**Kick-off: wall-hung three-phase solar inverter, 10 kW**

Installers want one box for a house or small farm that turns power from two roof strings and a high-voltage battery into grid current. Two-box systems take too much wall and labour.

**Electrical**
- Grid: 400 V, 50 Hz, behind the installer's 25 A breaker. Full 10 kW must hold down to 360 V.
- Strings: up to 1,100 V open circuit and 11 A each, on standard 4 mm solar connectors.
- Battery: 600 to 980 V, 16.7 A, same connectors. It has its own fuse and switch in its cabinet.
- Losses at full power: 250 W at most.
- The householder must be able to cut off both strings under load, by hand, at the unit.
- A series arc in a string must be found and stopped within 2.5 s.

**Installation and use**
- At most 580 wide, 640 high and 160 mm deep without the wall bracket, including all else that stays fitted except the installer's cable plugs.
- At most 20 kg, so that one person can hang it.
- It hangs on our standard wall bracket: two hook lips at 435 mm centres, each locked by an M5 screw.
- Outdoors, IP65, -20 to 50 °C, full power up to 40 °C.
- Below 40 dB(A) at 1 m; it may hang beside a bedroom window.
- DC plugs hold against an 80 N pull. Hand controls survive 2.5 N m.
- The householder can swap the remote data link without tools.

**Business**
- 100,000 a year, works cost at most EUR 520.
- We run board assembly, coil winding, test and final assembly. Regular suppliers cover turned parts, castings in sand and dies, rubber, forgings, plastics, pressings, extrusions, machining, cables, ceramics, springs, sintered parts, coating, weldments and printed prototypes.

## Design

**What the numbers ask for**

At 360 V, 10 kW means 10,000 / (1.732 x 360) = 16.0 A a phase. I size the grid side for 16.9 A, with 4 mm² leads behind the 25 A breaker. Each string brings 11 A; if both share one negative, that path carries 22 A. The DC link must stand 1,100 V.

I budget 207 W of loss, 7 W of it in the resistors that drain the link. The sixteen power devices give 12 x 7.5 + 2 x 9 + 2 x 6 = 120 W, and I estimate 55 W for the inductors. So about 175 W needs a good way out, and the rest can leave through the case.

**Getting 175 W out quietly**

A ducted outside fan would need perhaps a quarter of the fin area and save about 2 kg of fins. It would also put a noisy, wearing part in the rain beside a bedroom window. I choose natural convection over vertical fins.

The sink is 452 x 226 mm with a 10 mm base and 31 fins of 2.8 x 50 mm. With ribs, end walls and the base between fins, that is about 0.87 m². At an assumed 5.8 W/m²K the rise is 175 / (0.87 x 5.8) = 35 K, so about 75 °C on a 40 °C day. The fins stand 8.5 to 9.9 mm apart, narrowing to 6.4 mm beside a rib. Using the full 160 mm of depth would allow fins 16 mm longer: some 8 K cooler for 1.1 kg more aluminium, ribs and end walls included. The cost aim says no.

The tempting alternative is one large die casting with tub and fins together. At 1.5° of draft a side, a 50 mm fin grows 2.6 mm thicker at its root, and casting alloy conducts about half as well as 6063. An extrusion has no draft, and its constant section suits vertical air. It is sawn to length; only its base is faced and milled.

**A thin case hung from its heaviest part**

With the sink separate, the case can be thin: a tub drawn from 2 mm 5052 and a cover drawn from 1.5 mm. At this volume the draw tools pay, and sheet serves the cost aim. The sink closes a 396 x 176 mm window in the tub's floor, so devices sit on it with no sheet between. Twenty-two M4 screws, at most 59 mm apart, squeeze a 2 mm EPDM cord into a 1.5 mm groove, which is 25%.

Everything heavy bolts to the sink, and so do the two hangers at 435 mm centres. At the 20 kg limit each carries 98 N, and the tub isn't in that path. The hangers are A380 die castings, hooked at both ends so that one casting serves left and right.

Depth adds up to 50 + 10 + 56 + 28 = 144 mm. The bottom wall sits 33 mm above the cover's lower edge, which shelters the knob and nearly all of the sockets' length from the front.

**Inductors and bridge**

A two-level bridge needs only six switches, but it steps the full link voltage and would need about twice the inductance for the same ripple. The inductors are already about 5 kg with their housing, so I take three levels and twelve switches, at 20 kHz.

Each of the five inductors has a powder-core E pair 55 mm square and 32 mm thick. The output coils use 25 wires of 0.5 mm: 4.9 mm², or 3.4 A/mm² at 16.9 A. The boost coils use 20 of 0.45 mm, which is 3.5 A/mm² at 11 A. On a board they would hang up to about 0.8 kg each from solder joints. They go instead into one die-cast housing, potted in polyurethane, with its flat face pasted to the sink.

Each power device lies on a ground alumina plate, 32 x 36 x 3 mm. That leaves 8 mm of ceramic to each side of a 15.9 mm body. One sprung steel clip holds two devices. Its screw clamps on a steel sleeve, so only the spring loads the ceramic.

The link uses six 600 V capacitors, two in series: 1,200 V against 1,100. That needs even halves: with capacitances 20% off either way, one half could see 660 V. Their matching and leakage must be worked out before release. With the film capacitors that makes about 600 µF. The link supply stops drawing at 200 V, which is still dangerous, so four 33 kΩ resistors in series, tied to the link's middle, drain the rest. From 1,100 to 60 V they need 132 kΩ x 600 µF x ln(1,100 / 60) = 230 s, or 290 s with 20% more capacitance and 5% more resistance. With even halves each bears 275 V and 2.3 W, and is rated for 350 V and 5 W. The price is 7 W at 980 V, which a resting battery pays too.

**Breaking 1,100 V by hand**

Direct current has no zero crossing, so the switch must stretch and cool its arcs. Three poles serve two positives and the shared negative. One deck a pole gives two breaks, so four in a string's circuit, each facing 275 V. Two decks in series give eight, at 138 V each. I accept the longer stack: six decks of 9 mm. Each open gap is 14.5 mm round the rotor's welded plastic shield (5 mm straight through it), in narrow slots of glass-filled PA6 that gives off quenching gas.

A slow hand must not set the breaking speed. The knob winds a torsion spring through 70° while two sprung plungers hold the rotor in notches; then a dog lifts them out and the rotor snaps through 90°. Two steel pins in the wall, 20 mm off the axis, keep the switch from turning. At 2.5 N m they take about 62 N each if they share evenly.

The blades are silvered beryllium copper in pairs, 6.4 mm² together, but 4.9 at the eye: 4.5 A/mm² at 22 A, whose heating is to be tested. Fixed contacts and links are stamped copper of 8 mm², so 22 A means 2.75 A/mm².

**Connections below**

Six moulded PA6 sockets take the solar plugs. On the minus sockets two latch arms, 4 mm wide, bite 0.7 mm: 80 / (2 x 4 x 0.7) = 14 MPa at 80 N, in bearing. The off-centre pull also bends them, to about 42 MPa in all, close to the yield of damp PA6. The arms must be strengthened. Cap nuts behind the contacts take the push of plugging in. Each string's plus lead runs through a current sensor that listens for arc noise.

The data link is a USB dongle on a keyed spigot with an O-ring and a leaf catch, so it pulls off by hand.

Where small screws hold plastic flanges, I use closed-cell foam squeezed from 2 to 1.2 mm, because they could not close solid rubber evenly. The cover has a foam seal too, squeezed from 3 to 2 mm.

**Bought parts and assembly**

Semiconductors, capacitors, resistors, relays, current sensors, fuses, the inner fan, vent membrane, O-rings and fasteners are bought. We populate seven boards and wind our own coils.

Posts are welded into the tub before coating; nuts, studs and pins are clinched afterwards. Vent, sockets and the switch, built aside, go in next. The tub is screwed to the sink, then come potted inductors, insulators, and interface and supply boards. The devices are soldered to the main board on a flat fixture and clamped through holes in it. Fan, output and control boards and leads follow, then cover, hangers, caps and dongle.

**Against the brief**

- Grid current: met by rating, 16.0 A against 20 for the residual sensor, the lowest-rated bought part in its path. Full power at 40 °C and the range of -20 to 50 °C: to be tested.
- String and battery ratings: 1,100 V isn't shown until the link capacitors share it safely. The leads suit 11 and 16.7 A; insulation and the fit of 4 mm solar plugs are to be tested.
- Losses: 207 W budgeted against 250; to be tested.
- Cutting off the strings: to be tested. The breaking capacity is only an estimate.
- Arc stopped in 2.5 s: to be tested, and it needs firmware that doesn't exist yet.
- Size: met, at 525 x 575 x 144 mm with the dongle, against 580 x 640 x 160.
- Mass: met. My budget was 16.4 kg; the sum of the pieces is nearer 17.3, because the inductors are heavy. Both are under 20.
- Bracket: centres and locks met, hooks at 435 mm and a 5.5 mm hole for each M5 screw. The hooks' fit on the lips is to be checked.
- IP65, noise, 80 N pull and 2.5 N m: to be tested, the pull with stronger latch arms.
- Data link swapped without tools: met as drawn. No screw holds it, and the catch rides off a ramped nub with 0.5 mm of bite; the pull is to be measured.
- Cost: not costed; the parts must be priced against EUR 520. Drawn sheet, the sawn extrusion, the shorter fins and the shared hanger serve it.

Some weak spots stay open. Output ripple is within 30% of the crest up to a link of about 750 V, but I estimate 11.5 A at 980 V, or 48% of the 23.9 A crest. The only grid-side inductor is a common-mode choke, so emissions are a real risk. The filter must be worked out, and a choke added in each phase if it falls short. The knob doesn't part the battery from the link: its sockets stay live until the link is dead and the battery is off at its cabinet. Before release the knob must also stop the bridge and drop the grid relays, so that at off no battery plug is drawn under load. That need is missed: the model's knob breaks only the strings. The controller can't read the knob from the string voltages, because by night they are gone at on as well. It needs a signal contact on the rotor, whose place, lead and insulation from the 1,100 V poles have to be worked out. The dongle's collar bears only about 30 N sideways at the tip, by estimate, and must be thickened if a knock can exceed that. Grid protection and the night supply are also untested.

design.py (build123d, millimetres) builds the pieces and their assembly, and ends with product, the parts list, where each made piece names the folder of its shop programs. Part 1 of 5:

FILE: design.py
"""Wall-hung three-phase solar inverter, 10 kW. The fins face -y, the cover +y."""

from functools import cache
from itertools import accumulate, combinations, pairwise
from math import cos, degrees, radians, sin, sqrt, tan

from build123d import *


# Places are (x, height above the middle of the case); y = 0 is the back of the tub's flange.
MIDDLE = 340  # of the case above the dongle's tip
DRAFT, PIN_DRAFT = 0.5, 0.6  # of mouldings: walls, and cores and round faces
DIE_DRAFT = 1.5  # inside die castings
ROOT_R = 0.6  # inside corners of mouldings
GASKET_T, GASKET_GAP, GASKET_WEB = 1.5, 1.2, 1.5  # flat gaskets: free, squeezed, and beside a hole
FOAM_T = 2  # closed-cell gaskets, free, under the wide flanges that small screws hold
CLINCH, GLUE_PLAY = 0.1, 0.1  # interference of a knurled shank in sheet; room for a bond
COLLAR_H = 1.6  # of a tapped collar
LUG_T, SPRING_WASHER = 1, (9, 4.3, 1)  # under a terminal screw: a ring lug, and a conical washer pressed flat
CLEAR, CLOSE = {2.2: 2.6, 2.9: 3.3, 3: 3.4, 4: 4.5, 5: 5.5}, {3: 3.2, 4: 4.3}  # clearance holes: medium, fine
PILOT = {2.2: 1.7, 2.9: 2.3, 3: 2.5, 4: 3.3}  # tap drills and pilot holes

# Case
CASE_W, CASE_H = 525, 470
CORNER_R, BLEND_R, BLEND_ANGLE = 62, 230, 12  # each corner is three arcs
TUB_T = 2
TUB_TOP, TUB_BOTTOM = 209, -202
TUB_HALF, TUB_SLOPE = 253, 18  # foot and lean of the side walls: they leave the seal a flat land of 4 or more
TUB_CORNER_R, TUB_CORNER_SPAN = (70, 82), 519  # below the flange and at the sump; width over the corners' arcs
CREASE_R, EDGE_R, FOOT_R = 60, 8, 3
FLANGE_INSET = 2.5
FLOOR_DEPTH, SUMP_DEPTH = 56, 76
SUMP_TOP, ARM_X, ARM_TOP = -128, -165.5, -50  # foot of the step up to the L-shaped sump
STEP_SLOPE, STEP_R, ARM_R, NOOK_R = 30, 12, 32, 8
RECESS_X, RECESS_L, RECESS_R, RECESS_EDGE_R = 237.5, 68, 13, 4
BOSS_AT, BOSS_D, BOSS_TOP_D, BOSS_H = (152, -100.5), 36, 28, 5
DIMPLE_R, DIMPLE_H = 5, 1.6
DIMPLES = [(x, z) for x in (-171, -57, 57, 171) for z in (-219, 219)]
COVER_SCREWS = [(x, z) for middle, z in ((15, -219.5), (0, 219.5)) for x in (-199.5, middle, 199.5)] + [(-248.5, 0), (248.5, 0)]
COVER_SCREW_HOLE, SINK_SCREW_HOLE = 5, 4.8
COVER_T, COVER_DEPTH, COVER_EDGE_R = 1.5, 28, 14
FRAME_T, FRAME_OPENING = 2, (480, 416, 56)
RIM_W, RIM_T = 4, 1.2  # the trim's lip over the edges of cover and flange
SEAL_INSET, SEAL_T, SEAL_GAP, SEAL_EAR_D = 8, 3, 2, 15
COVER_NUT_D, COVER_NUT_SHANK, COVER_NUT_L, NUT_END = 9.5, 7, 12, 1.5
LENS_AT, LENS_WINDOW, LENS_PLATE = (0, -150), (44, 10), (74, 22, 2)
LENS_BOSSES, LENS_BOSS_H, LENS_PILOT, LAMP_PITCH = [(-32, 0), (32, 0)], 6, 1.9, 15
FLOOR_Y, SUMP_Y, WALL_Z = TUB_T - FLOOR_DEPTH, TUB_T - SUMP_DEPTH, TUB_BOTTOM + TUB_T  # the tub's inner faces

# Heat sink and hangers
SINK_W, SINK_H, SINK_Z = 452, 226, 68
SINK_BASE, FIN_H = 10, 50
FIN_T, FIN_TIP_R, FIN_ROOT_R = 2.8, 0.8, 1.5
RIB_X, RIB_T, RIB_HOLES_Z, RIB_HOLE_DEPTH = (-50.5, 55.5), 7, (157.5, 173), 10
END_WALL_X, END_WALL_T = 203, 6
FIN_FIELDS = [(-190, 12.7, 11), (-38.7, 11.8, 8), (66.8, 11.3, 12)]  # first fin, pitch, count
FIN_X = [first + k * pitch for first, pitch, count in FIN_FIELDS for k in range(count)]
WINDOW = (396, 176, 6)  # in the tub's floor
GROOVE, GROOVE_W, GROOVE_DEPTH, SINK_SEAL = (427, 207, 12), 3.4, 1.5, 2
SCREW_FRAME, SCREW_BAYS = (410, 190), (7, 4)
SINK_SCREWS = [(SCREW_FRAME[0] * (i / SCREW_BAYS[0] - 0.5), SINK_Z + SCREW_FRAME[1] * (j / SCREW_BAYS[1] - 0.5))
               for i in range(SCREW_BAYS[0] + 1) for j in range(SCREW_BAYS[1] + 1) if i in (0, SCREW_BAYS[0]) or j in (0, SCREW_BAYS[1])]
TAP_DEPTH, DRILL_DEPTH = 7.3, 8.4  # blind M4 holes in the base
EARTH_Y, EARTH_Z, EARTH_WASHER = -100, -28.5, (12, 6.4, 1.6)
HANGER_X, HANGER_Z, HANGER_W, HANGER_L = 217.5, 64, 22, 108
HANGER_WALL, HANGER_FLOOR, HOOK_L, HOOK_T, HOOK_LEAD = 2.5, 3, 8.5, 4, 3.5
HANGER_RIBS, HANGER_RIB_PITCH, HANGER_RIB, HANGER_DRAFT = 9, 10.3, (2.8, 1.3), 2.2
HANGER_SCREWS, SPOT_FACE_D = [(4.5, -36), (4.5, 36)], 7.5
LOCK_HOLE_D, LOCK_HOLE_Z = 5.5, 32  # for the M5 screw that locks a hanger to the wall bracket

# Vent
VENT_AT, VENT_FLATS, VENT_CORNER_R, VENT_EARS, VENT_EAR_D = (151, -176.5), 36.5, 6, [(-23, 0), (23, 0)], 6.2
VENT_DISH_D, VENT_DISH_DEPTH, VENT_DIAMOND, VENT_BAR = 26, 1, 17, 2.6
VENT_GROOVE = (13.8, 15, 22)  # one toward each corner: from and to which radius, over which angle
VENT_H, VENT_ROOM_H, VENT_WALL, VENT_EAR_T, VENT_HOLE_D, MEMBRANE = 12, 9.2, 2, 3.5, 16, (28, 0.6)
VENT_NUT_D, VENT_NUT_SHANK, VENT_NUT_L = 6.4, 4.4, 9.5

# Sockets in the bottom wall
PV_PITCH = 32.3
PLUS_AT = [(33 + k * PV_PITCH, -52) for k in range(3)]  # (x, y): battery, string 2, string 1
MINUS_AT = [(53 + k * PV_PITCH, -24) for k in range(3)]
PV_BODY_D, PV_BODY_L, PV_THREAD, PV_THREAD_L, PV_TAIL_D, PV_TAIL_L = 18.8, 11.2, 12, 10, 9.6, 16
PV_BARREL_D, PV_BARREL_L, PV_STEP_D, PV_STEP_L, PV_RING, PV_GROOVE = 8, 22.5, 9.2, 4.5, (7.5, 1.2), (7.8, 1.7)  # PV female
PV_SLEEVE_D, PV_SLEEVE_L, PV_MOUTH_D, PV_MOUTH_L, PV_BORE_D, PV_BORE_L = 12, 24, 9.7, 5, 8.1, 23  # PV male
PV_ARM_X, PV_ARM, PV_CATCH, PIT, PIT_PITCH, PIT_DEPTH = 7.65, (1.4, 4, 10.5), (7, 7), (3, 3.4, 0.8), 5, 3
PV_BARB, PV_BARB_L, PV_ARM_TIP, PV_EYE_X, PV_EYE = 0.8, 3, 0.5, 7.3, (2.4, 4.8)  # a barb bites 0.7 behind its eye
PV_RIB_T, PV_SIDE_RIB_L = 2.6, 10
PV_CORING, PV_CORING_Y, PV_LIP_L, PV_SIDE_CORE, PV_SIDE_CORE_Y = (6, 2.2), 6.1, 4, (2.8, 7.2, 1), 3
PIN_D, PIN_SEAT_D, PIN_SEAT_L, PIN_BODY_D = 4, 6.8, 6, 5.4  # contacts and their press seat
BARREL_D, BARREL_BORE, BARREL_L = 4.6, 3.2, 7  # a contact's wire barrel
LOCK_T, LOCK_PLAY, CAP_NUT_FLATS, CAP_NUT_D = 2, 0.2, 17, 14.5  # the walls of cap nut and pin lock behind the contacts' collars
PV_SHOULDER = PIN_SEAT_L - PV_TAIL_L  # where the contact's collar stops
PIN_TIP_R, PIN_LEAD, SLIT, GRIP_D = 1.2, (0.2, 0.4), (2, 20), 3.9  # the slit bore grips a plug's pin with about 15 N
PIN_PRESS = 0.2  # interference of a contact's knurled collar
HOLE_PLAY, NECK_L, NECK_PITCH, NUT_H = 0.3, 2.6, 1.5, 5.5  # threaded necks in the wall, and their nuts
AC_AT, AC_WELL_D, AC_WELL_L, AC_FLANGE, AC_STUDS, AC_PIN_CIRCLE, AC_L = (-150, -36), 38, 30, (50, 50, 5), 40, 22, 40
AC_THREAD, AC_THREAD_L, AC_LOCK_D, AC_LOCK_BOSS_D = 40, 9, 28, 6.5
STUD_L, STUD_HEAD = 10, (4.6, 0.4)  # self-clinching
AC_BOSS_D, AC_FOOT_D, SIGNAL_FOOT_D = 10, 6, 4.4  # round each pin; feet that stop the screws at the gaskets' squeeze
# Lengths of each contact's body and pin
MINUS_CONTACT, PLUS_CONTACT = (PV_TAIL_L + PV_BODY_L + PV_BARREL_L - PV_LIP_L - 0.5, -10), (PV_TAIL_L + PV_BODY_L + PV_SLEEVE_L - PV_BORE_L, 11)
AC_PIN, EARTH_PIN = (AC_L - AC_WELL_L, 13), (AC_L - AC_WELL_L, 16)
SIGNAL_AT, SIGNAL_SCREWS = (-80.5, -36), [(-23.3, 0), (23.3, 0)]
SIGNAL_WELL, SIGNAL_WELL_L, SIGNAL_FLANGE, SIGNAL_HEADER = (35, 19, 3), 14, (56, 29, 6), (30, 11, 12)
SOCKET_WALL, SOCKET_FLANGE_T, CAP_L, CAP_LIP = 2.2, 3, 9, 0.8
REBATE = 1.2  # at the signal well's mouth: a plug's latches catch there behind the tub's wall

# Dongle and its port
DONGLE_AT, COLLAR_Z, DONGLE_L = (-3, -46), -213, 127
PORT_D, PORT_L, PORT_FLANGE, PORT_THREAD, PORT_NECK, PORT_RING, PORT_RING_Z = 24, 21.2, (30, 2.5), 20, (22, 20.4), (21, 2), 17.9
USB, USB_IN, USB_L, USB_INSERT = (12, 4.5), 10, 22, (17, 18)  # USB-A
COLLAR_D, COLLAR_W, COLLAR_L, COLLAR_RIB_PITCH, PAD_W = 29, 35, 12.7, 4.5, 17
LID, LID_T, LID_LIP = (48, 33, 10), 2.3, 3
SHELL_TOP, SHELL_END, SHELL_WALL, SHELL_CROWN_R, SHELL_EDGE_R = (46.4, 32, 10), (41.4, 26, 9), 2, 80, 3
CATCH, CATCH_Y, CATCH_PROUD, NUB_W, NUB_Z, NUB_BITE = (12.5, 17.8, 0.4), 13.1, 3.6, 4, 2.4, 0.5
DONGLE_BOARD, DONGLE_BOARD_Z, FORK, FORK_PITCH, FORK_L, FORK_LEAD = (34, 103, 1.2), 19, (1.5, 9), 20, 3, 20
PORT_Z = TUB_BOTTOM - GASKET_GAP
COLLAR_BORE_L = PORT_L - (PORT_Z - COLLAR_Z)

# DC switch; heights from the outer face of its drive box
SWITCH_AT, SWITCH_TRAVEL, WIND_UP = (163, -27), 90, 70
KNOB_D, KNOB_DISC_T, KNOB_H, KNOB_Z = 36.5, 4.5, 21, -10.3
WING_ROOT, WING_TIP = (-21, 25, 13), (-16, 20.5, 11)  # tail, pointer, thickness
POINTER_BEVEL = [(KNOB_D / 2 - 1, 0), (WING_ROOT[1] + 1, KNOB_DISC_T + 1)]
KNOB_SOCKET_L, KNOB_WEB, WING_CORE = 11.7, 2.5, ((-18.5, 22.7, 8), (-14.3, 18.6, 6.5))
BUSH_THREAD, BUSH_NECK, BUSH_L = 16, (18, 16.4), 10
SWITCH_PINS, SWITCH_PIN_D, SWITCH_PIN_L, SWITCH_PIN_HEAD = [(-8, -18.5), (8, -18.5)], 4, 8, (5.9, 0.4)  # in the wall: they take the switch's torque
STOP_RIM = (34, 31)  # round the switch's gasket: it stops the nut at the right squeeze
SHAFT_D, SHAFT_FLATS, SHAFT_TOP, SHAFT_RING, SHAFT_RING_Z = 8, 6, 17, (5.5, 1.5), -4.5
SHAFT_GROOVE, SHAFT_LEAD, SHAFT_COLLAR = (5.7, 2), (0.4, 0.8), (11, 1.2)
BOX, BOX_WALL, BOX_FLOOR, PLAY = (50, 46, 4), 2.2, 2, 0.3
DRIVE_BOX_H, INDEX_BOX_H, DECK_H, POLES = 18.5, 10, 9, 3  # each pole is two decks in series
TIES, TIE_D, TIE_EAR_D, TIE_EAR_T, TIE_SEAT = [(-29.5, 0), (29.5, 0)], 6, 11, 4, 1.5
DISC_Z, DISC_D, DISC_T, DISC_HUB_D, DOG_WALL, DOG_ANGLE = 2.2, 24, 2.8, 12.8, 2, 20
CAM_Z, CAM_D, CAM_T, CAM_SKIRT, CAM_JOURNAL_D, STOP_R, STOP_ANGLE = 15.8, 29, 2.5, 10.3, 21, 19, 26
INDEX_R, CAM_LIFT, NOTCH_EDGE_R, NOSE_R, NOSE_L = 9.5, 1.5, 1, 1.5, 2  # the cam's notched rim, and a plunger's nose
TORSION_D, TORSION_WIRE, TORSION_H, TORSION_LEG, TORSION_Z = 16.4, 1.8, 10.2, 11.5, 5.3
PLUNGER, PLUNGER_SEAT, DETENT_D, DETENT_WIRE = (14, 7.6, 12.5), 4.5, 5, 0.8
ROD, ROD_PLAY, ROD_LAND, HUB_D, JOURNAL_L = (10, 10, 2.5), 0.1, 1, 14.5, 1.1  # the rod stops the flying rotors
ROTOR_R, CHEEK_T, SHIELD_R, ARC_SLOT, RIDGE_W, RELIEF = 19, 2.2, 13, 2.1, 5, 0.4
BLADE_R, BLADE_W, BLADE_EYE_D, BLADE_T = 18.2, 6.4, 19, 0.5
FLARE_W, FLARE_Y, FLARE_L, FLARE_ANGLE, FLARE_R, FLARE_ROOM = 4.6, 3.6, 1.6, 25, 1, 11  # at the blades' ends
DECK, DECK_Y, CHAMBER_R, CHAMBER_WALL, DECK_VENT, DECK_VENT_Y = (50, 54, 4), 2, 19.4, 1.6, (3, 1.5), 16
CONTACT_T, CONTACT_R, TONGUE_W, TONGUE_Y, CROSSBAR_Y = 1.6, 1.3, 5, 14.5, 23.9
CONTACT_X, CONTACT_W, CONTACT_FACE_Y, CONTACT_H, CONTACT_SCREW_Z = 17, 9, 34, 12, 7.5  # a terminal; heights from the middle of its tongue
PEG_Y, PEG_D, PEG_PLAY, PEG_HEAD = 25.5, 3, 0.2, (5.4, 1.4)
LINK_Y, LINK_WINGS, LINK_COVER = -21, (11, 3), (16, 1.5)  # middle of a series link's web; its wings; the strip behind it
BARRIER_L, TERMINAL_RIB = 8, (1.6, 4)
SLOT_Z = (BOX_FLOOR + DECK_H) / 2  # middle of a rotor and of its tongues
DECK_FRONT, DECK_BACK = DECK_Y + DECK[1] / 2, DECK_Y - DECK[1] / 2
DECK_Z = [DRIVE_BOX_H + INDEX_BOX_H + k * DECK_H for k in range(2 * POLES + 1)]
ROD_Z = DRIVE_BOX_H + BOX_FLOOR + 0.5
LINK_COVER_Y = LINK_Y - (CONTACT_T + LINK_COVER[1]) / 2
DETENT_X = (INDEX_R - CAM_LIFT + PLUNGER_SEAT, BOX[0] / 2 - BOX_WALL)  # the seats of a detent spring

# Inductors for 20 kHz: three of the output, then two of the boost stages; heights from a pocket's floor
HOUSING_Z, HOUSING_H, HOUSING_FLOOR, HOUSING_WALL, HOUSING_EAR = 116, 57, 3, 2.5, (10, 4)
HOUSING_FIN_PITCH, HOUSING_FIN_T, HOUSING_FIN_L, HOUSING_ROOT_R = 10, 4, 20, 0.8
POCKET, POCKET_R = 64.5, 4
POCKET_X = [k * (POCKET + HOUSING_WALL) for k in range(-2, 3)]
HOUSING_END_SCREWS = [(x, z) for x in (-176, 176) for z in (-20, 20)]
HOUSING_SIDE_SCREWS = [(x, z) for x in (-100.5, 100.5) for z in (-41, 41)]
HOUSING_SCREWS = HOUSING_END_SCREWS + HOUSING_SIDE_SCREWS
CORE, CORE_T, CORE_LEG, CORE_WINDOW, CORE_Z = 55, 32, 13, 42, 16.5
BOBBIN_PLAY, BOBBIN_WALL, OUTPUT_BUILD, BOOST_BUILD = 0.4, 1.4, 12, 7.5
BASKET_WALL, BASKET_FLOOR, BASKET_FEET, BASKET_FOOT_D, FOOT_SEAT = 1.5, 2, 48, 4, 1
LATCH_W, LATCH_SLOT, LATCH_TIP, BARB = 10, 2, 32.7, (0.9, 0.8, 3.3)  # a barb's height, land and length
LATCH_RECESS, LATCH_RECESS_H, LATCH_RECESS_Z = (36, 65.8, 12), 4, 44.9
POTTING_LEVEL, LEAD_X, LEAD_ANGLE = 52, 12, 45  # the leads leave a coil's shoulder, toward the boards
BASKET_TOP, BASKET_ROOM = CORE_Z + CORE_T, CORE + 0.8
BOBBIN_L = CORE_WINDOW - BOBBIN_PLAY
BOBBIN_TUBE = (CORE_T + BOBBIN_PLAY + 2 * BOBBIN_WALL, CORE_LEG + BOBBIN_PLAY + 2 * BOBBIN_WALL, 1.5)
BOBBIN_RIM = (BOBBIN_L - BOBBIN_TUBE[1]) / 2
COIL_L = BOBBIN_L - 2 * BOBBIN_WALL

# Power devices: twelve of the bridge in six columns, then two columns of boost switch and diode
DEVICE_Z, DEVICE_OFFSET, DEVICE_PITCH = 22, 20, 46
DEVICE_X = [(k - 3.5) * DEVICE_PITCH for k in range(8)]
TO247, LEG, LEG_PITCH, LEG_REACH, LEG_Z = (15.9, 21, 5), (1.2, 0.6), 5.45, 14.5, 2.4
INSULATOR, INSULATOR_T, INSULATOR_OFFSET, SEAT_DEPTH, SEAT_PLAY = (32, 36, 3), 3, 22.2, 0.5, 0.3  # one under each device: about 8 of creepage to the sink
DEVICE_BED = INSULATOR_T - SEAT_DEPTH  # above the sink's face
DEVICE_LEGS = [(x, DEVICE_Z + side * (DEVICE_OFFSET + LEG_REACH), turn) for x in DEVICE_X for side, turn in ((-1, 0), (1, 180))]
THERMISTOR_AT, THERMISTOR_RING, THERMISTOR_BARREL = (-192, 124), (7.2, 0.6), (3.4, 6, 15)  # ring: across, thick; barrel: across, from, to
CLIP_W, CLIP_T, CLIP_FLAT, CLIP_R = 10, 0.8, 14, 4
SLEEVE, SLEEVE_PRESS, SLEEVE_BOSS_D, SLEEVE_COLLAR_D = (6, 4.3, 9), 0.2, 10, 7.8  # the steel sleeve between clip and sink, and the frame's plastic round it
CLIP_Z = SLEEVE[2] - DEVICE_BED  # above the insulators
HOLDER_WALL, HOLDER_PLAY, COMB_W, COMB_HOLES = 1.5, 0.2, 5, (3.2, 1.5)  # the frame round each pair; the funnels that guide their legs

# Boards, as (left, right, bottom, top)
BOARD_T, BOARD_R, LEAD_L, LEAD_PLAY = 1.6, 3, 3.6, 0.2
BOARD_HOLE, CLIP_OPENING_D = {2.2: 2.6, 3: 3.8, 4: 4.8}, 9  # with room for a welded post that stands 0.3 off
POST_FLATS, POST_H, POST_STUD, POST_THREAD, STACK_H, STACK_STUD, STACK_IN = 7, 14, 6, 9, 32, 8, 6
WELD_POST_D, WELD_FLANGE, STANDOFF_D, STANDOFF_L, STANDOFF_THREAD = 7, (9, 1), 4.2, 8, 6
MAIN_BOARD, OUTPUT_BOARD, CONTROL_BOARD, INTERFACE_BOARD = (-215, 215, -108, 78), (-215, -40, -108, 60), (-31, 116, -14, 58), (-52, 122, -190, -148)
SUPPLY_BOARD, SUPPLY_POSTS = (-195, 38, 156, 202), [(-189, 180), (-90, 196), (32, 180)]
LAMP_EXTENT, DONGLE_EXTENT = (-37, 37, -19, 19), (-DONGLE_BOARD[0] / 2, DONGLE_BOARD[0] / 2, -DONGLE_BOARD[1], 0)
FILM, FILM_T = (-156, 216, -112, -34), 0.25
FAN_POSTS = [(184, 0), (184, 44)]
CONTROL_POSTS = [(x, z) for x in (0, 92) for z in (8, 36)]
BRIDGE_POSTS = [(x, z) for x in (-184, -92) for z in (-10, 54)]
SINK_POSTS = FAN_POSTS + [(-3, 68), (107, 68), (186, 68)] + CONTROL_POSTS + BRIDGE_POSTS
FLOOR_POSTS, ARM_POST = [(-109, -101), (-46, -101), (58, -80), (205, -101)], (-208, -101)
EARTH_POSTS, COVER_POST = [(-200, -128), (-206, -158)], (-196, -186)  # of the socket's and the cover's earth leads
OUTPUT_POSTS = BRIDGE_POSTS + FLOOR_POSTS[:2] + [ARM_POST]
MAIN_POSTS = SINK_POSTS + FLOOR_POSTS + [ARM_POST]
DUCT_POSTS = [CONTROL_POSTS[0], (CONTROL_POSTS[0][0], -117)]
STAR_POST = (-174, -40)  # live: it ties the output filter's star point to the middle of the link
STANDOFFS = [(-30, -179.5), (-10, -171.5), (10, -179.5), (28, -171.5)]
SUMP_POSTS, SUMP_POST_THREAD = [(116, -154), (116, -174)], 5.2
MAIN_Y = POST_H - FLOOR_DEPTH + BOARD_T  # the boards' upper faces
UPPER_Y = MAIN_Y + STACK_H + BOARD_T
INTERFACE_Y = STANDOFF_L - SUMP_DEPTH + BOARD_T
LAMP_Y = COVER_DEPTH - COVER_T - LENS_PLATE[2] - LENS_BOSS_H - BOARD_T  # its face away from the lens

# Cable tie mounts on the right wall and on the main board
TIE_MOUNT, TIE_BRIDGE, TIE_SLOT, TIE_MOUNT_AT = (19, 1.6), (8, 4.6), (4, 1.6), (-20, -104)

# The duct that carries the low-voltage looms over the gap between the link capacitors
DUCT_Y, DUCT_W, DUCT_T, DUCT_WALL_H, DUCT_WALLS, DUCT_TIES, DUCT_NOTCH = 13, 14, 2, 5, (-110, -22), (-102, -30), 4

# Link capacitors, and the beads of staking compound that steady them
CAN_PITCH, BOND_D, BOND_H, BOND_EDGE_R = 37, 16, 10, 3

# Inner fan
FAN, FAN_T, FAN_BORE, FAN_HUB_D, FAN_HOLES, FAN_HOLE_D, FAN_BLADES = 50, 15, 47, 24, 40, 4.3, 7
FAN_AT, FAN_AXIS_H, BRACKET_T, BRACKET_W, BRACKET_TOE, BRACKET_X, BRACKET_R = (184, 22), 31, 1, 56, 6, 11, 3

# Common-mode chokes and board terminals
RING, RING_EDGE_R, WINDING_T, WINDING_L = (44, 30, 16), 1.6, 2.7, 13
CUP_WALL, CUP_PLAY, CUP_EDGE_R, SEPARATOR_T = 0.9, 0.3, 2.5, 1.2
CUPPED = (RING[0] + 2 * (CUP_WALL + CUP_PLAY), RING[1] - 2 * (CUP_WALL + CUP_PLAY), RING[2] + 2 * CUP_WALL)
WINDING_EYE = (sqrt(CUPPED[1] ** 2 - WINDING_L ** 2) / 2, CUPPED[0] / 2)
CHOKE_BASE, CHOKE_END_R, CHOKE_END_ANGLE = (50, 50, 2), 17, 17.5  # where the windings' ends pass through the base
CHOKE_Z = CHOKE_BASE[2] + WINDING_T + CUPPED[2] / 2  # the ring's middle above the board
TERMINAL, TERMINAL_T, TERMINAL_R, TERMINAL_LEG = (14.8, 10, 9), 1.6, 1.3, 2.4
TAB, TAB_FOOT, TAB_PINS = (6.3, 0.8, 12), (8, 4), 5

# Flyback transformers of the link supply and of the module recovery, on ETD29 cores whose legs lie along x
ETD, ETD_LEG_D, ETD_WINDOW_L, ETD_WINDOW_D, AIR_GAP = (31.6, 29.8, 9.6), 9.5, 21.5, 22.7, 0.3  # of the pair
FORMER_BORE, FORMER_WALL, FORMER_FLANGE, FORMER_L, FORMER_D, FORMER_AXIS_H = 10, 1, 1.2, 21.2, 21.6, 12
FORMER_FOOT, FORMER_SLOT, PIN_RAIL, PIN_WRAP = 19, 11, (7, 30, 2.2), (2.4, 1.4)  # the wrap: across, high
RAIL_REACH = 13  # the bare core counts as primary: the secondary's rail is so much longer, and its bare wraps lie 11 from the core
PRIMARY_BUILD, BIAS_BUILD, TAPE_BUILD, SECONDARY_BUILD = 1.2, 0.6, 0.3, 2
PRIMARY_R, BIAS_R, BARRIER_R, SECONDARY_R, WRAP_R, WOUND_R = accumulate((FORMER_BORE / 2 + FORMER_WALL, PRIMARY_BUILD, BIAS_BUILD, TAPE_BUILD, SECONDARY_BUILD, TAPE_BUILD))
WOUND_L = FORMER_L - 2 * FORMER_FLANGE
PRIMARY_PINS, BIAS_PINS, SECONDARY_PINS, LIFT_PINS = (1, 2), (3, 4), (6, 7), (6, 8)

# Fuse 10 x 38 of the link supply, and the eye of an arc sensor
FUSE_CAP_L, FUSE_BODY_D = 10, 9.6
SENSOR_EYE_D, SENSOR_EYE_H = 9.5, PLUS_AT[0][1] - INTERFACE_Y


def pin_grid(columns, rows, pitch, row_pitch=0):
    return [((i - (columns - 1) / 2) * pitch, (j - (rows - 1) / 2) * row_pitch) for j in range(rows) for i in range(columns)]


def polar(radius, angle):
    return (radius * cos(radians(angle)), radius * sin(radians(angle)))


# The large parts on the boards: body, pins, size of all pins or of each
PARTS = {
    "Link capacitor": ((35, 35, 50), pin_grid(2, 1, 10), 1.8),
    "Film capacitor": ((32, 18, 26), pin_grid(2, 1, 27.5), 0.9),
    "Bridge capacitor": ((26, 11, 20), pin_grid(2, 1, 22.5), 0.8),
    "Boost capacitor": ((26, 11, 20), pin_grid(2, 1, 22.5), 0.8),
    "Filter capacitor": ((32, 20, 30), pin_grid(2, 1, 27.5), 0.9),
    "X capacitor": ((26, 11, 20), pin_grid(2, 1, 22.5), 0.8),
    "Y capacitor": ((13, 6, 12), pin_grid(2, 1, 10), 0.7),
    "Current sensor": ((22, 14, 17), [(x + 5.08, y) for x, y in pin_grid(4, 2, 2.54, 12.7)] + [(-8.89, y) for y, _ in pin_grid(4, 1, 1.9)], 8 * [1.1] + 4 * [0.6]),
    "Residual sensor": ((44, 19, 26), [(x - 4.5, y) for x, y in pin_grid(4, 2, 9, 14)] + [(19, y) for y, _ in pin_grid(4, 1, 2.5)], 8 * [2.2] + 4 * [0.6]),
    "Grid relay": ((30, 16, 23), [(-12, -6), (-12, 6), (2, 0), (12, 0)], [0.8, 0.8, 2, 2]),
    "Transformer bobbin": ((FORMER_L + 2 * PIN_RAIL[0] + RAIL_REACH, PIN_RAIL[1], FORMER_AXIS_H + FORMER_D / 2),
                           sorted((x + RAIL_REACH * (x > 0), y) for x, y in pin_grid(2, 4, 30, 7.5)), 1.1),
    "Night supply": ((45.7, 25.4, 21.5), [(-19.25, 1.5), (-19.25, -9.25), (19.25, -9.25), (19.25, -1.25)], 1),
    "Link fuse": ((38, 10.3, 12), pin_grid(2, 1, 33), 1.5),
    "Drain resistor": ((22, 10, 10), pin_grid(2, 1, 15), 0.8),
    "Arc sensor": ((24, 11, SENSOR_EYE_H + 12), pin_grid(2, 2, 15.2, 7.6), 0.8),
    "Supply capacitor": ((26, 9, 18), pin_grid(2, 1, 22.5), 0.8),
    "DC varistor": ((21, 9, 25), pin_grid(2, 1, 10), 1),
    "AC varistor": ((21, 8, 25), pin_grid(2, 1, 10), 1),
    "Gas tube": ((9, 9, 10), pin_grid(2, 1, 7), 1),
    "Choke base": (CHOKE_BASE, [polar(CHOKE_END_R, 90 * k + s * CHOKE_END_ANGLE) for k in range(4) for s in (-1, 1)], 2.5),
    "Board terminal": (TERMINAL, pin_grid(2, 2, TERMINAL[0] - TERMINAL_T, 6), 2.9),
    "Board tab": (TAB, pin_grid(2, 1, TAB_PINS), 1.5),
    "Power device": (TO247, pin_grid(3, 1, -LEG_PITCH), 1.4),
    "Stack header": ((33, 5, 23.5), sorted(pin_grid(13, 2, 2.54, 2.54)), 0.8),
    "Ribbon header": ((33, 9, 9), sorted(pin_grid(10, 2, 2.54, 2.54)), 0.8),
    "Power header": ((7.9, 8.5, 9.4), pin_grid(2, 1, 3.96), 1.5),
    "Sensor header": ((7.4, 5.8, 7), pin_grid(2, 1, 2.5), 0.8),
    "Fan header": ((9.9, 5.8, 7), pin_grid(3, 1, 2.5), 0.8),
    "Small header": ((12.4, 5.8, 7), pin_grid(4, 1, 2.5), 0.8),
    "Link header": ((22.4, 5.8, 7), pin_grid(8, 1, 2.5), 0.8),
    "USB plug": ((*USB, USB_L), [(x, 0) for x in (3.5, 1, -1, -3.5, 5.5, -5.5)], 0.7),
    "Signal header": ((18, 5, 6.5), sorted(pin_grid(8, 2, 2, 2)), 0.6),
}
# Their places, as (x, z, turn)
STACKS = [(x, DEVICE_Z, 0) for x, _ in CONTROL_POSTS[::2]]  # gate signals, then measurements
PHASE_X = DEVICE_X[:3]  # each phase runs down the output board in a lane of its own
GRID_X = [-168, -147, -126, -189]  # L1, L2, L3, N
INPUT_Z = [-38, -60, -82]  # string 1, string 2, their negative
ON_MAIN = {
    "Link capacitor": [(-18 + CAN_PITCH * k, z, 90) for z, count in ((-51, 4), (-88, 2)) for k in range(count)],
    "Film capacitor": [(x, -88, 90) for x in (113, 93)],
    "Bridge capacitor": [(x, -25, 0) for x in DEVICE_X[:6]],
    "Boost capacitor": [(x, -24, 0) for x in DEVICE_X[6:]],
    "Y capacitor": [(x, -18, 270) for x in (195, 184, 206)],
    "Current sensor": [(124, -40, 180), (152, -40, 0)],
    "Transformer bobbin": [(-162, -90, 0)],
    "Link fuse": [(-66, -76, 180)],
    "Drain resistor": [(x, z, 0) for z in (-43, -59) for x in (-140, -112)],
    "Power header": [(-187, 70, 0)],
    "DC varistor": [(184, z, 270) for z in INPUT_Z],
    "Gas tube": [(188, -101, 0)],
    "Choke base": [(150, -79, 0)],
    "Board terminal": [(200, z, 90) for z in INPUT_Z] + [(47, -100, 0), (69, -100, 0)],  # three from the switch, two of the battery
    # Three legs of the bridge, both ends of each boost coil, and the feed of the supply board
    "Board tab": [(x, 70, 0) for x in (-138, -84, 12, 86, 126, 148, 170)] + [(x, -57, 0) for x in (-81, -67)],
    "Stack header": STACKS,
    "Sensor header": [(-200, 70, 0)],
    "Fan header": [(203, 70, 0)],
}
ON_OUTPUT = {
    "Current sensor": [(x, 32, 180) for x in PHASE_X],
    "Filter capacitor": [(x - 21.5, 30.5, 270) for x in PHASE_X],
    "Grid relay": [(x, z, 180) for z in (6, -12) for x in PHASE_X],
    "Y capacitor": [(-146 + 12 * k, -33, 90) for k in range(4)],
    "Residual sensor": [(-66, -41, 0)],
    "Choke base": [(-77, -79, 0)],
    "X capacitor": [(x - 10.5, -59, 270) for x in GRID_X[:3]],
    "AC varistor": [(x - 10.5, -83, 270) for x in GRID_X],
    "Gas tube": [(-209, -78, 90)],
    "Night supply": [(-117, -69, 270)],
    "Board terminal": [(x, -100, 0) for x in GRID_X] + [(x - 5, 52, 0) for x in PHASE_X],  # to the grid, then from the coils
    "Ribbon header": [(-46, DEVICE_Z, 90)],
}
ON_CONTROL = {"Small header": [(19, -7, 0)], "Link header": [(76, -7, 0)], "Ribbon header": [(-24, DEVICE_Z, 90)]}
ON_INTERFACE = {"Small header": [(-14, -154, 0)], "Link header": [(12, -154, 0)], "Signal header": [(-39, -154, 0)], "Arc sensor": [(x, -167, 0) for x, _ in PLUS_AT[1:]]}
ON_SUPPLY = {"Transformer bobbin": [(-115, 175, 180)], "Supply capacitor": [(-91, 175, 270)], "Power header": [(-187, 163, 0)],
             "Board tab": [(x, 163, 90) for x in (-51, -39)]}
ON_LAMP = {"Small header": [(-18, -13, 0)]}
ON_DONGLE = {"USB plug": [(0, -2.5, 0)]}

# What the connectors carry, from pin 1 onward
GATES = [f"PWM_{leg}{k}" for leg in "UVW" for k in (2, 1, 3, 4)] + ["PWM_B1", "PWM_B2"]
GATE_PINS = ["RECOVER", "RECOVER", "GND", "GND", *GATES[:4], "T_SINK", "ISO_TEST", *GATES[4:8], "GND", "V_MID", "GND", "GND", *GATES[8:12], *4 * ["GND"]]
SENSE_PINS = ["VREF", "V_PLUS", "T_AIR", "V_MINUS", "GND", "GND", "GND", "GND", "+5V", "+5V", "+5V", "+5V", "GND", "I_PV2", "GND", "I_PV1",
              "V_PV2", "PWM_B2", "V_PV1", "PWM_B1", "+12V", "+12V", "FAN_ON", "TACHO", "GND", "GND"]
RIBBON_PINS = ["+12V", "+12V", "RELAY_A", "RELAY_B", "GND", "GND", "I_U", "I_V", "I_W", "GND", "V_U", "V_V", "V_W", "VREF", "V_L1", "V_L2", "V_L3", "V_N", "I_LEAK", "LEAK_TEST"]
FEED_PINS, POWER_PINS = ["FUSED+", "DC-"], ["DAY_12V", "GND"]
FAN_PINS, THERMISTOR_PINS = ["GND", "FAN_12V", "TACHO"], ["T_SINK", "GND"]
LAMP_PINS, USB_PINS = ["+5V", "GND", "LAMP_TX", "LAMP_RX"], ["VBUS", "USB_DM", "USB_DP", "GND"]
LINK_PINS = ["+5V", "GND", "+12V", "GND", "LINK_TX", "LINK_RX", "STOP", "LINK_RESET"]
SIGNAL_PINS = ["485A1", "485A1", "485B1", "485B1", "GND", "GND", "485A2", "DIN1", "485B2", "DIN2", "ENABLE", "DIN3", "GND", "DIN4", "DIN5", "GND"]

STANDING = (Align.CENTER, Align.CENTER, Align.MIN)
HANGING = (Align.CENTER, Align.CENTER, Align.MAX)
ON_EDGE = (Align.CENTER, Align.MIN)
FROM_AXIS = (Align.MIN, Align.CENTER)


# Sketches that several pieces share

def level(z):
    return Plane.XY.offset(z)


def lean(height, angle=DRAFT):
    """How far a drafted wall leans over its height."""
    return height * tan(radians(angle))


def grown(rounded, by):
    """Width, height and corner radius of a rounded rectangle, larger all round."""
    return rounded[0] + 2 * by, rounded[1] + 2 * by, max(rounded[2] + by, 0.5)


def half_section(*points):
    """The section of a round piece, as (radius, z)."""
    with BuildSketch(Plane.XZ) as section:
        with BuildLine():
            Polyline(*points, close=True)
        make_face()
    return section.sketch


def case_outline(inset, z=0):
    run = BLEND_R - (BLEND_R - CORNER_R) * (cos(radians(BLEND_ANGLE)) - sin(radians(BLEND_ANGLE)))
    with BuildSketch(level(z)) as outline:
        with BuildLine():
            last = Line((CASE_W / 2 - inset, run - CASE_H / 2), (CASE_W / 2 - inset, CASE_H / 2 - run))
            for side in (CASE_W, CASE_H, CASE_W, None):
                for radius, angle in ((BLEND_R, BLEND_ANGLE), (CORNER_R, 90 - 2 * BLEND_ANGLE), (BLEND_R, BLEND_ANGLE)):
                    last = JernArc(last @ 1, last % 1, radius - inset, angle)
                if side:
                    last = Line(last @ 1, last @ 1 + (last % 1) * (side - 2 * run))
        make_face()
    return outline.sketch


def flatted(diameter, flats, plane=Plane.XY, play=0):
    """A circle with two flats, which carries torque."""
    with BuildSketch(plane) as section:
        Circle((diameter + play) / 2)
        Rectangle(2 * diameter, flats + play, mode=Mode.INTERSECT)
    return section.sketch


def sector(inner, outer, middle, angle):
    with BuildSketch() as section:
        Circle(outer)
        Circle(inner, mode=Mode.SUBTRACT)
        Polygon((0, 0), *(polar(2 * outer, middle + k * angle / 2) for k in (-1, 0, 1)), align=None, mode=Mode.INTERSECT)
    return section.sketch


def cored_hole(diameter, depth):
    """Cuts a drafted hole at the open locations: upward, or downward where depth is negative. The diameter is that of its far end."""
    ends = (diameter / 2 + lean(abs(depth), PIN_DRAFT), diameter / 2)
    Cone(*(ends if depth > 0 else ends[::-1]), abs(depth), align=STANDING if depth > 0 else HANGING, mode=Mode.SUBTRACT)


def tapped_collar(thickness):
    """Draws a collar up from a strip's face at the open locations, and taps it M4."""
    Cylinder((4 + thickness) / 2, COLLAR_H, align=STANDING)
    Hole(4 / 2, thickness)


def rim(z, rank=-1):
    """The outline of the largest level face at this height, or of another by its rank in size."""
    return faces().filter_by(Plane.XY).filter_by_position(Axis.Z, z - 0.01, z + 0.01).sort_by(SortBy.AREA)[rank].outer_wire().edges()


def edges_at(position, axis=Axis.Z):
    """The edges whose middles lie at this position."""
    return edges().filter_by_position(axis, position - 0.01, position + 0.01)


def circles(z, diameter):
    """The round edges of this diameter at this height."""
    return [e for e in edges().filter_by(GeomType.CIRCLE) if abs(e.arc_center.Z - z) < 0.01 and abs(2 * e.radius - diameter) < 0.01]


def bent_strip(points, thickness, radius, plane=Plane.XZ):
    """The edge view of a strip bent along its middle line; radius is the inner one."""
    with BuildSketch(plane) as section:
        with BuildLine():
            FilletPolyline(*points, radius=radius + thickness / 2)
        trace(line_width=thickness)
    return section.sketch


# Case: these pieces lie with z toward the wall

@cache
def tub_form(under):
    """The solid bounded by the tub's outside (under = 0) or inside (under = TUB_T)."""
    floor, sump, slab = FLOOR_DEPTH - under, SUMP_DEPTH - under, 10
    shift = lean(under, STEP_SLOPE)
    arm, nook = (ARM_X - shift, ARM_TOP - shift), (ARM_X - shift, SUMP_TOP - shift)
    half = TUB_HALF - under / cos(radians(TUB_SLOPE))

    def flat_at(z):
        return lambda edge: abs(edge.bounding_box().min.Z - z) < 0.01 and edge.bounding_box().size.Z < 0.01

    def on_step(edge):
        return abs(edge.center().X) < half - lean(sump, TUB_SLOPE) - 5 and SUMP_TOP - 30 < edge.center().Y < 0

    with BuildPart() as form:
        # Shell with leaning sides
        for z, radius in zip((-slab, sump), TUB_CORNER_R):
            with BuildSketch(level(z)):
                with Locations((0, (TUB_TOP + TUB_BOTTOM) / 2)):
                    RectangleRounded(*grown((TUB_CORNER_SPAN, TUB_TOP - TUB_BOTTOM, radius), -under))
        loft(ruled=True)
        with BuildSketch(Plane.XZ):
            with Locations((0, -slab)):
                Trapezoid(2 * (half + lean(slab, TUB_SLOPE)), sump + 2 * slab, 90 - TUB_SLOPE, align=ON_EDGE)
        extrude(amount=CASE_H, both=True, mode=Mode.INTERSECT)
        fillet([e for e in edges() if abs(e.center().X) > RECESS_X - 10 and e.bounding_box().size.Z > floor], CREASE_R - under)
        # Step from the sump down to the floor
        with BuildSketch(level(floor)):
            Polygon((-CASE_W, arm[1]), arm, nook, (CASE_W, nook[1]), (CASE_W, CASE_H), (-CASE_W, CASE_H), align=None)
            fillet(vertices().sort_by_distance(arm)[0], ARM_R - shift)
            fillet(vertices().sort_by_distance(nook)[0], NOOK_R + shift)
        step = extrude(amount=sump - floor + 1, mode=Mode.PRIVATE).solid()
        add(step.draft(step.faces().filter_by(Plane.XY, reverse=True), level(floor), -STEP_SLOPE), mode=Mode.SUBTRACT)
        fillet(edges().filter_by(flat_at(sump)).filter_by(on_step), STEP_R - under)
        fillet(edges().filter_by(flat_at(floor)).filter_by(on_step), EDGE_R + under)
        fillet([e for e in edges() if e.bounding_box().min.Z > floor - 0.1 and not on_step(e)], EDGE_R - under)
        # Recesses for the two side screws
        with BuildSketch(level(-slab)):
            with GridLocations(2 * (RECESS_X + RECESS_L / 2), 0, 2, 1):
                RectangleRounded(*grown((RECESS_L, RECESS_L, RECESS_R), under))
        recesses = extrude(amount=sump + slab, mode=Mode.SUBTRACT)
        fillet([e for e in edges() if e.center().Z > 0 and abs(e.center().Y) < RECESS_L and (e @ 0 - e @ 1).cross(Vector(0, 0, 1)).length > 0.01
                and min(shell.distance_to(e @ 0.5) for shell in recesses.shells()) < 0.01], RECESS_EDGE_R - under)
        # Flange
        with Locations((0, 0, -under)):
            Box(CASE_W + 80, CASE_H + 80, 2 * slab, align=HANGING)
        fillet([e for e in edges().filter_by(flat_at(-under)) if abs(e.center().X) < CASE_W / 2 and abs(e.center().Y) < CASE_H / 2], FOOT_R + under)
        with Locations([(x, z, DIMPLE_H - DIMPLE_R) for x, z in DIMPLES]):
            Sphere(DIMPLE_R - under)
        # Round boss
        with Locations((*BOSS_AT, floor)):
            Cone((BOSS_D - under) / 2, (BOSS_TOP_D - under) / 2, BOSS_H, align=STANDING)
        for z, radius in ((floor + BOSS_H, RECESS_EDGE_R - under), (floor, FOOT_R + under)):
            fillet([e for e in edges().filter_by(GeomType.CIRCLE) if (e.arc_center - Vector(*BOSS_AT, z)).length < 0.01], radius)
    return form.part


def bottom_wall(x=0, y=0):
    """The plane of the tub's bottom wall in the tub's own frame, about the place (x, y)."""
    return Plane((x, TUB_BOTTOM, -y), x_dir=(1, 0, 0), z_dir=(0, 1, 0))


def make_tub():
    with BuildPart() as tub:
        add(tub_form(0))
        extrude(case_outline(FLANGE_INSET, -2 * TUB_T), amount=2 * SUMP_DEPTH, mode=Mode.INTERSECT)
        add(tub_form(TUB_T), mode=Mode.SUBTRACT)
        with BuildSketch(level(-TUB_T)):
            with Locations((0, SINK_Z)):
                RectangleRounded(*WINDOW)
            with Locations([(x, HOUSING_Z + z) for x, z in HOUSING_SIDE_SCREWS]):
                Circle(HOUSING_EAR[0] / 2 + 1.5)
            with Locations(SINK_SCREWS):
                Circle(SINK_SCREW_HOLE / 2)
            with Locations(COVER_SCREWS):
                Circle(COVER_SCREW_HOLE / 2)
            with Locations(STANDOFFS):
                Circle((STANDOFF_D - CLINCH) / 2)
            with Locations(VENT_AT):
                Circle(VENT_HOLE_D / 2)
                with Locations(VENT_EARS):
                    Circle((VENT_NUT_SHANK - CLINCH) / 2)
        extrude(amount=2 * SUMP_DEPTH, mode=Mode.SUBTRACT)
        # Openings for sockets and switch
        with BuildSketch(bottom_wall()):
            with Locations(MINUS_AT + PLUS_AT):
                Circle((PV_THREAD + HOLE_PLAY) / 2)
            with Locations(AC_AT):
                Circle((AC_THREAD + HOLE_PLAY) / 2)
                with GridLocations(AC_STUDS, AC_STUDS, 2, 2):
                    Circle(3 / 2)
            with Locations(SIGNAL_AT):
                RectangleRounded(*SIGNAL_WELL)
                with Locations(SIGNAL_SCREWS):
                    Circle(CLEAR[2.2] / 2)
            with Locations(SWITCH_AT):
                with Locations(SWITCH_PINS):
                    Circle(SWITCH_PIN_D / 2)
        extrude(amount=TUB_T, mode=Mode.SUBTRACT)
        for neck, place in ((PORT_NECK, DONGLE_AT), (BUSH_NECK, SWITCH_AT)):
            extrude(flatted(*neck, bottom_wall(*place), HOLE_PLAY), amount=TUB_T, mode=Mode.SUBTRACT)
    return tub.part


@cache
def cover_form(under):
    """The solid bounded by the cover's outside (under = 0) or inside (under = COVER_T)."""
    with BuildPart() as form:
        extrude(case_outline(under), amount=under - COVER_DEPTH)
        fillet(edges().group_by(Axis.Z)[0], COVER_EDGE_R - under)
    return form.part


def make_cover():
    with BuildPart() as cover:
        add(cover_form(0))
        add(cover_form(COVER_T), mode=Mode.SUBTRACT)
        with BuildSketch(level(-COVER_DEPTH)):
            with Locations(LENS_AT):
                SlotOverall(*LENS_WINDOW)
        extrude(amount=COVER_T, mode=Mode.SUBTRACT)
    return cover.part


def make_cover_frame():
    # The cover's turned-in edge is a welded ring
    with BuildPart() as frame:
        extrude(case_outline(COVER_T), amount=FRAME_T)
        with BuildSketch():
            RectangleRounded(*FRAME_OPENING)
            with Locations(COVER_SCREWS):
                Circle((COVER_NUT_SHANK - CLINCH) / 2)
        extrude(amount=FRAME_T, mode=Mode.SUBTRACT)
    return frame.part

def closed_nut(thread, across, long, shank_d, shank_l):
    """A clinch nut with a shut end. Its shank stands through the seal and stops the screw at the right squeeze."""
    with BuildPart() as nut:
        revolve(half_section((0, 0), (shank_d / 2, 0), (shank_d / 2, shank_l), (across / 2, shank_l), (across / 2, long), (0, long)), Axis.Z)
        Hole(thread / 2, long - NUT_END)
    return nut.part


def make_cover_nut():
    return closed_nut(4, COVER_NUT_D, COVER_NUT_L, COVER_NUT_SHANK, SEAL_GAP + FRAME_T)


def make_vent_nut():
    return closed_nut(3, VENT_NUT_D, VENT_NUT_L, VENT_NUT_SHANK, GASKET_GAP + TUB_T)


def make_cover_seal():
    """Closed-cell foam, soft enough not to bow the flange, with an ear round each screw."""
    with BuildPart() as seal:
        with BuildSketch():
            add(case_outline(0))
            add(case_outline(SEAL_INSET), mode=Mode.SUBTRACT)
            for x, z in COVER_SCREWS:
                outward = Vector(0, z).normalized() if z else Vector(x, 0).normalized()
                with Locations(Vector(x, z) + outward * SEAL_EAR_D):
                    SlotCenterToCenter(2 * SEAL_EAR_D, SEAL_EAR_D, rotation=90 if z else 0)
            add(case_outline(FLANGE_INSET), mode=Mode.INTERSECT)
            with Locations(COVER_SCREWS):
                Circle(COVER_NUT_SHANK / 2 + 0.3, mode=Mode.SUBTRACT)
        extrude(amount=SEAL_T)
    return seal.part


def make_edge_trim():
    """A web round the flange, and a lip over the cut edges of flange and cover."""
    with BuildPart() as trim:
        for outer, inner, height in ((COVER_T, FLANGE_INSET, -TUB_T), (0, RIM_W, RIM_T)):
            with BuildSketch():
                add(case_outline(outer))
                add(case_outline(inner), mode=Mode.SUBTRACT)
            extrude(amount=height)
    return trim.part


def make_lamp_lens():
    with BuildPart() as lens:
        with BuildSketch():
            RectangleRounded(*LENS_PLATE[:2], BOARD_R)
        extrude(amount=LENS_PLATE[2])
        with BuildSketch():
            SlotOverall(LENS_WINDOW[0] - HOLE_PLAY, LENS_WINDOW[1] - HOLE_PLAY)
        extrude(amount=-COVER_T)
        with BuildSketch(level(LENS_PLATE[2])):
            with Locations(LENS_BOSSES):
                Circle(2.5)
        extrude(amount=LENS_BOSS_H, taper=2 * DRAFT)
        with Locations([(x, y, LENS_PLATE[2] + LENS_BOSS_H) for x, y in LENS_BOSSES]):
            Hole(LENS_PILOT / 2, LENS_BOSS_H)
    return lens.part


def sink_profile(stock=0):
    """The extrusion's section; stock is what is faced off its base."""
    with BuildSketch(Plane.XZ) as profile:
        with Locations((0, -stock)):
            Rectangle(SINK_W, SINK_BASE + stock, align=ON_EDGE)
        for places, thickness in ((FIN_X, FIN_T), (RIB_X, RIB_T), ((-END_WALL_X, END_WALL_X), END_WALL_T)):
            with Locations([(x, SINK_BASE) for x in places]):
                Rectangle(thickness, FIN_H, align=ON_EDGE)
        fillet([v for v in vertices().group_by(Axis.Y)[1] if abs(v.X) < END_WALL_X], FIN_ROOT_R)
        fillet(vertices().group_by(Axis.Y)[-1], FIN_TIP_R)
    return profile.sketch


# Tapped M4 holes in the sink's own frame: blind in the base, through the edges, blind in the ribs
BASE_HOLES = [(x, z - SINK_Z) for x, z in SINK_SCREWS + SINK_POSTS + [THERMISTOR_AT] + [(x, DEVICE_Z) for x in DEVICE_X] + [(x, HOUSING_Z + z) for x, z in HOUSING_SCREWS]]
HANGER_HOLES = [(side * (HANGER_X + x), HANGER_Z + z - SINK_Z) for side in (1, -1) for x, z in HANGER_SCREWS]
RIB_HOLES = [(x, z - SINK_Z) for x in RIB_X for z in RIB_HOLES_Z]
EARTH_HOLE = (-END_WALL_X, EARTH_Z - SINK_Z, -EARTH_Y - FLOOR_DEPTH)
SEAT_CENTRES = [(x, DEVICE_Z + side * INSULATOR_OFFSET - SINK_Z) for x in DEVICE_X for side in (-1, 1)]


def make_heat_sink():
    with BuildPart() as sink:
        extrude(sink_profile(), amount=SINK_H / 2, both=True)
        with BuildSketch():
            RectangleRounded(*grown(GROOVE, GROOVE_W / 2))
            RectangleRounded(*grown(GROOVE, -GROOVE_W / 2), mode=Mode.SUBTRACT)
        extrude(amount=GROOVE_DEPTH, mode=Mode.SUBTRACT)
        # Flat seats locate the insulators
        with BuildSketch():
            with Locations(SEAT_CENTRES):
                RectangleRounded(*grown(INSULATOR, SEAT_PLAY))
        extrude(amount=SEAT_DEPTH, mode=Mode.SUBTRACT)
        with Locations(BASE_HOLES):
            Hole(4 / 2, TAP_DEPTH)
            Hole(PILOT[4] / 2, DRILL_DEPTH)
        with Locations(HANGER_HOLES):
            Hole(4 / 2, SINK_BASE)
        with Locations([(x, y, SINK_BASE + FIN_H) for x, y in RIB_HOLES]):
            Hole(4 / 2, RIB_HOLE_DEPTH)
            Hole(PILOT[4] / 2, RIB_HOLE_DEPTH + 2)
        # M6 earth point
        with Locations(Pos(EARTH_HOLE) * Rot(0, 90, 0)):
            Cylinder(6 / 2, END_WALL_T, mode=Mode.SUBTRACT)
    return sink.part


def make_sink_seal():
    """An endless round cord."""
    with BuildPart() as seal:
        with BuildSketch(level(SINK_SEAL / 2), mode=Mode.PRIVATE) as run:
            RectangleRounded(*GROOVE)
        with BuildSketch(Plane.YZ):
            with Locations((GROOVE[1] / 2, SINK_SEAL / 2)):
                Circle(SINK_SEAL / 2)
        sweep(path=run.sketch.wire())
    return seal.part


HANGER_MOUTH = Plane.YZ.offset(-HANGER_W / 2)


def hanger_room():
    wall, lip, top = HANGER_L / 2 - HANGER_FLOOR, HANGER_L / 2 - HOOK_L, FIN_H
    with BuildPart() as room:
        with BuildSketch(HANGER_MOUTH):
            side = [(wall, HANGER_FLOOR), (wall, top - HOOK_T), (lip, top - HOOK_T), (lip, top - HOOK_T / 2), (lip + 2 * HOOK_LEAD, top + HOOK_T / 2)]
            Polygon(*side, *[(-y, z) for y, z in reversed(side)], align=None)
            fillet([v for v in vertices() if abs(v.X) > wall - 0.1 and v.Y < top], 1.5)
        extrude(amount=HANGER_W - HANGER_WALL, taper=HANGER_DRAFT)
        fillet([e for e in edges().group_by(Axis.X)[-1] if e.center().Z < top - HOOK_T - 1], 0.6)
    return room.part


def hanger_casting():
    """A cup open toward the fins. Either end hooks over the wall bracket, so one casting serves both sides."""
    with BuildPart() as hanger:
        with BuildSketch(HANGER_MOUTH):
            Rectangle(HANGER_L, FIN_H, align=ON_EDGE)
        extrude(amount=HANGER_W)
        draft(faces().filter_by(Axis.Y) + faces().sort_by(Axis.Z)[-1:], HANGER_MOUTH, 1)
        add(hanger_room(), mode=Mode.SUBTRACT)
        # Ribs across the floor
        with BuildSketch(HANGER_MOUTH):
            with Locations((0, HANGER_FLOOR - 0.1)):
                with GridLocations(HANGER_RIB_PITCH, 0, HANGER_RIBS, 1):
                    Trapezoid(*HANGER_RIB, 50, align=ON_EDGE)
        extrude(amount=HANGER_W - HANGER_WALL + 0.5, dir=(1, 0, lean(1, HANGER_DRAFT)))
        with BuildSketch(HANGER_MOUTH.offset(HANGER_W - HANGER_WALL)):
            with Locations((0, LOCK_HOLE_Z)):
                Circle(LOCK_HOLE_D / 2)
        extrude(amount=HANGER_WALL, taper=-2 * HANGER_DRAFT, mode=Mode.SUBTRACT)
    return hanger.part


def make_hanger():
    with BuildPart() as hanger:
        add(hanger_casting())
        with Locations([(x, y, HANGER_FLOOR) for x, y in HANGER_SCREWS]):
            Hole(CLEAR[4] / 2, HANGER_FLOOR)
            Cylinder(SPOT_FACE_D / 2, HANGER_FLOOR, align=STANDING, mode=Mode.SUBTRACT)
    return hanger.part


def vent_outline(inset=0, z=0):
    with BuildSketch(level(z)) as outline:
        RegularPolygon(VENT_FLATS / 2 - inset, 6, major_radius=False)
        fillet(vertices(), VENT_CORNER_R - inset)
    return outline.sketch
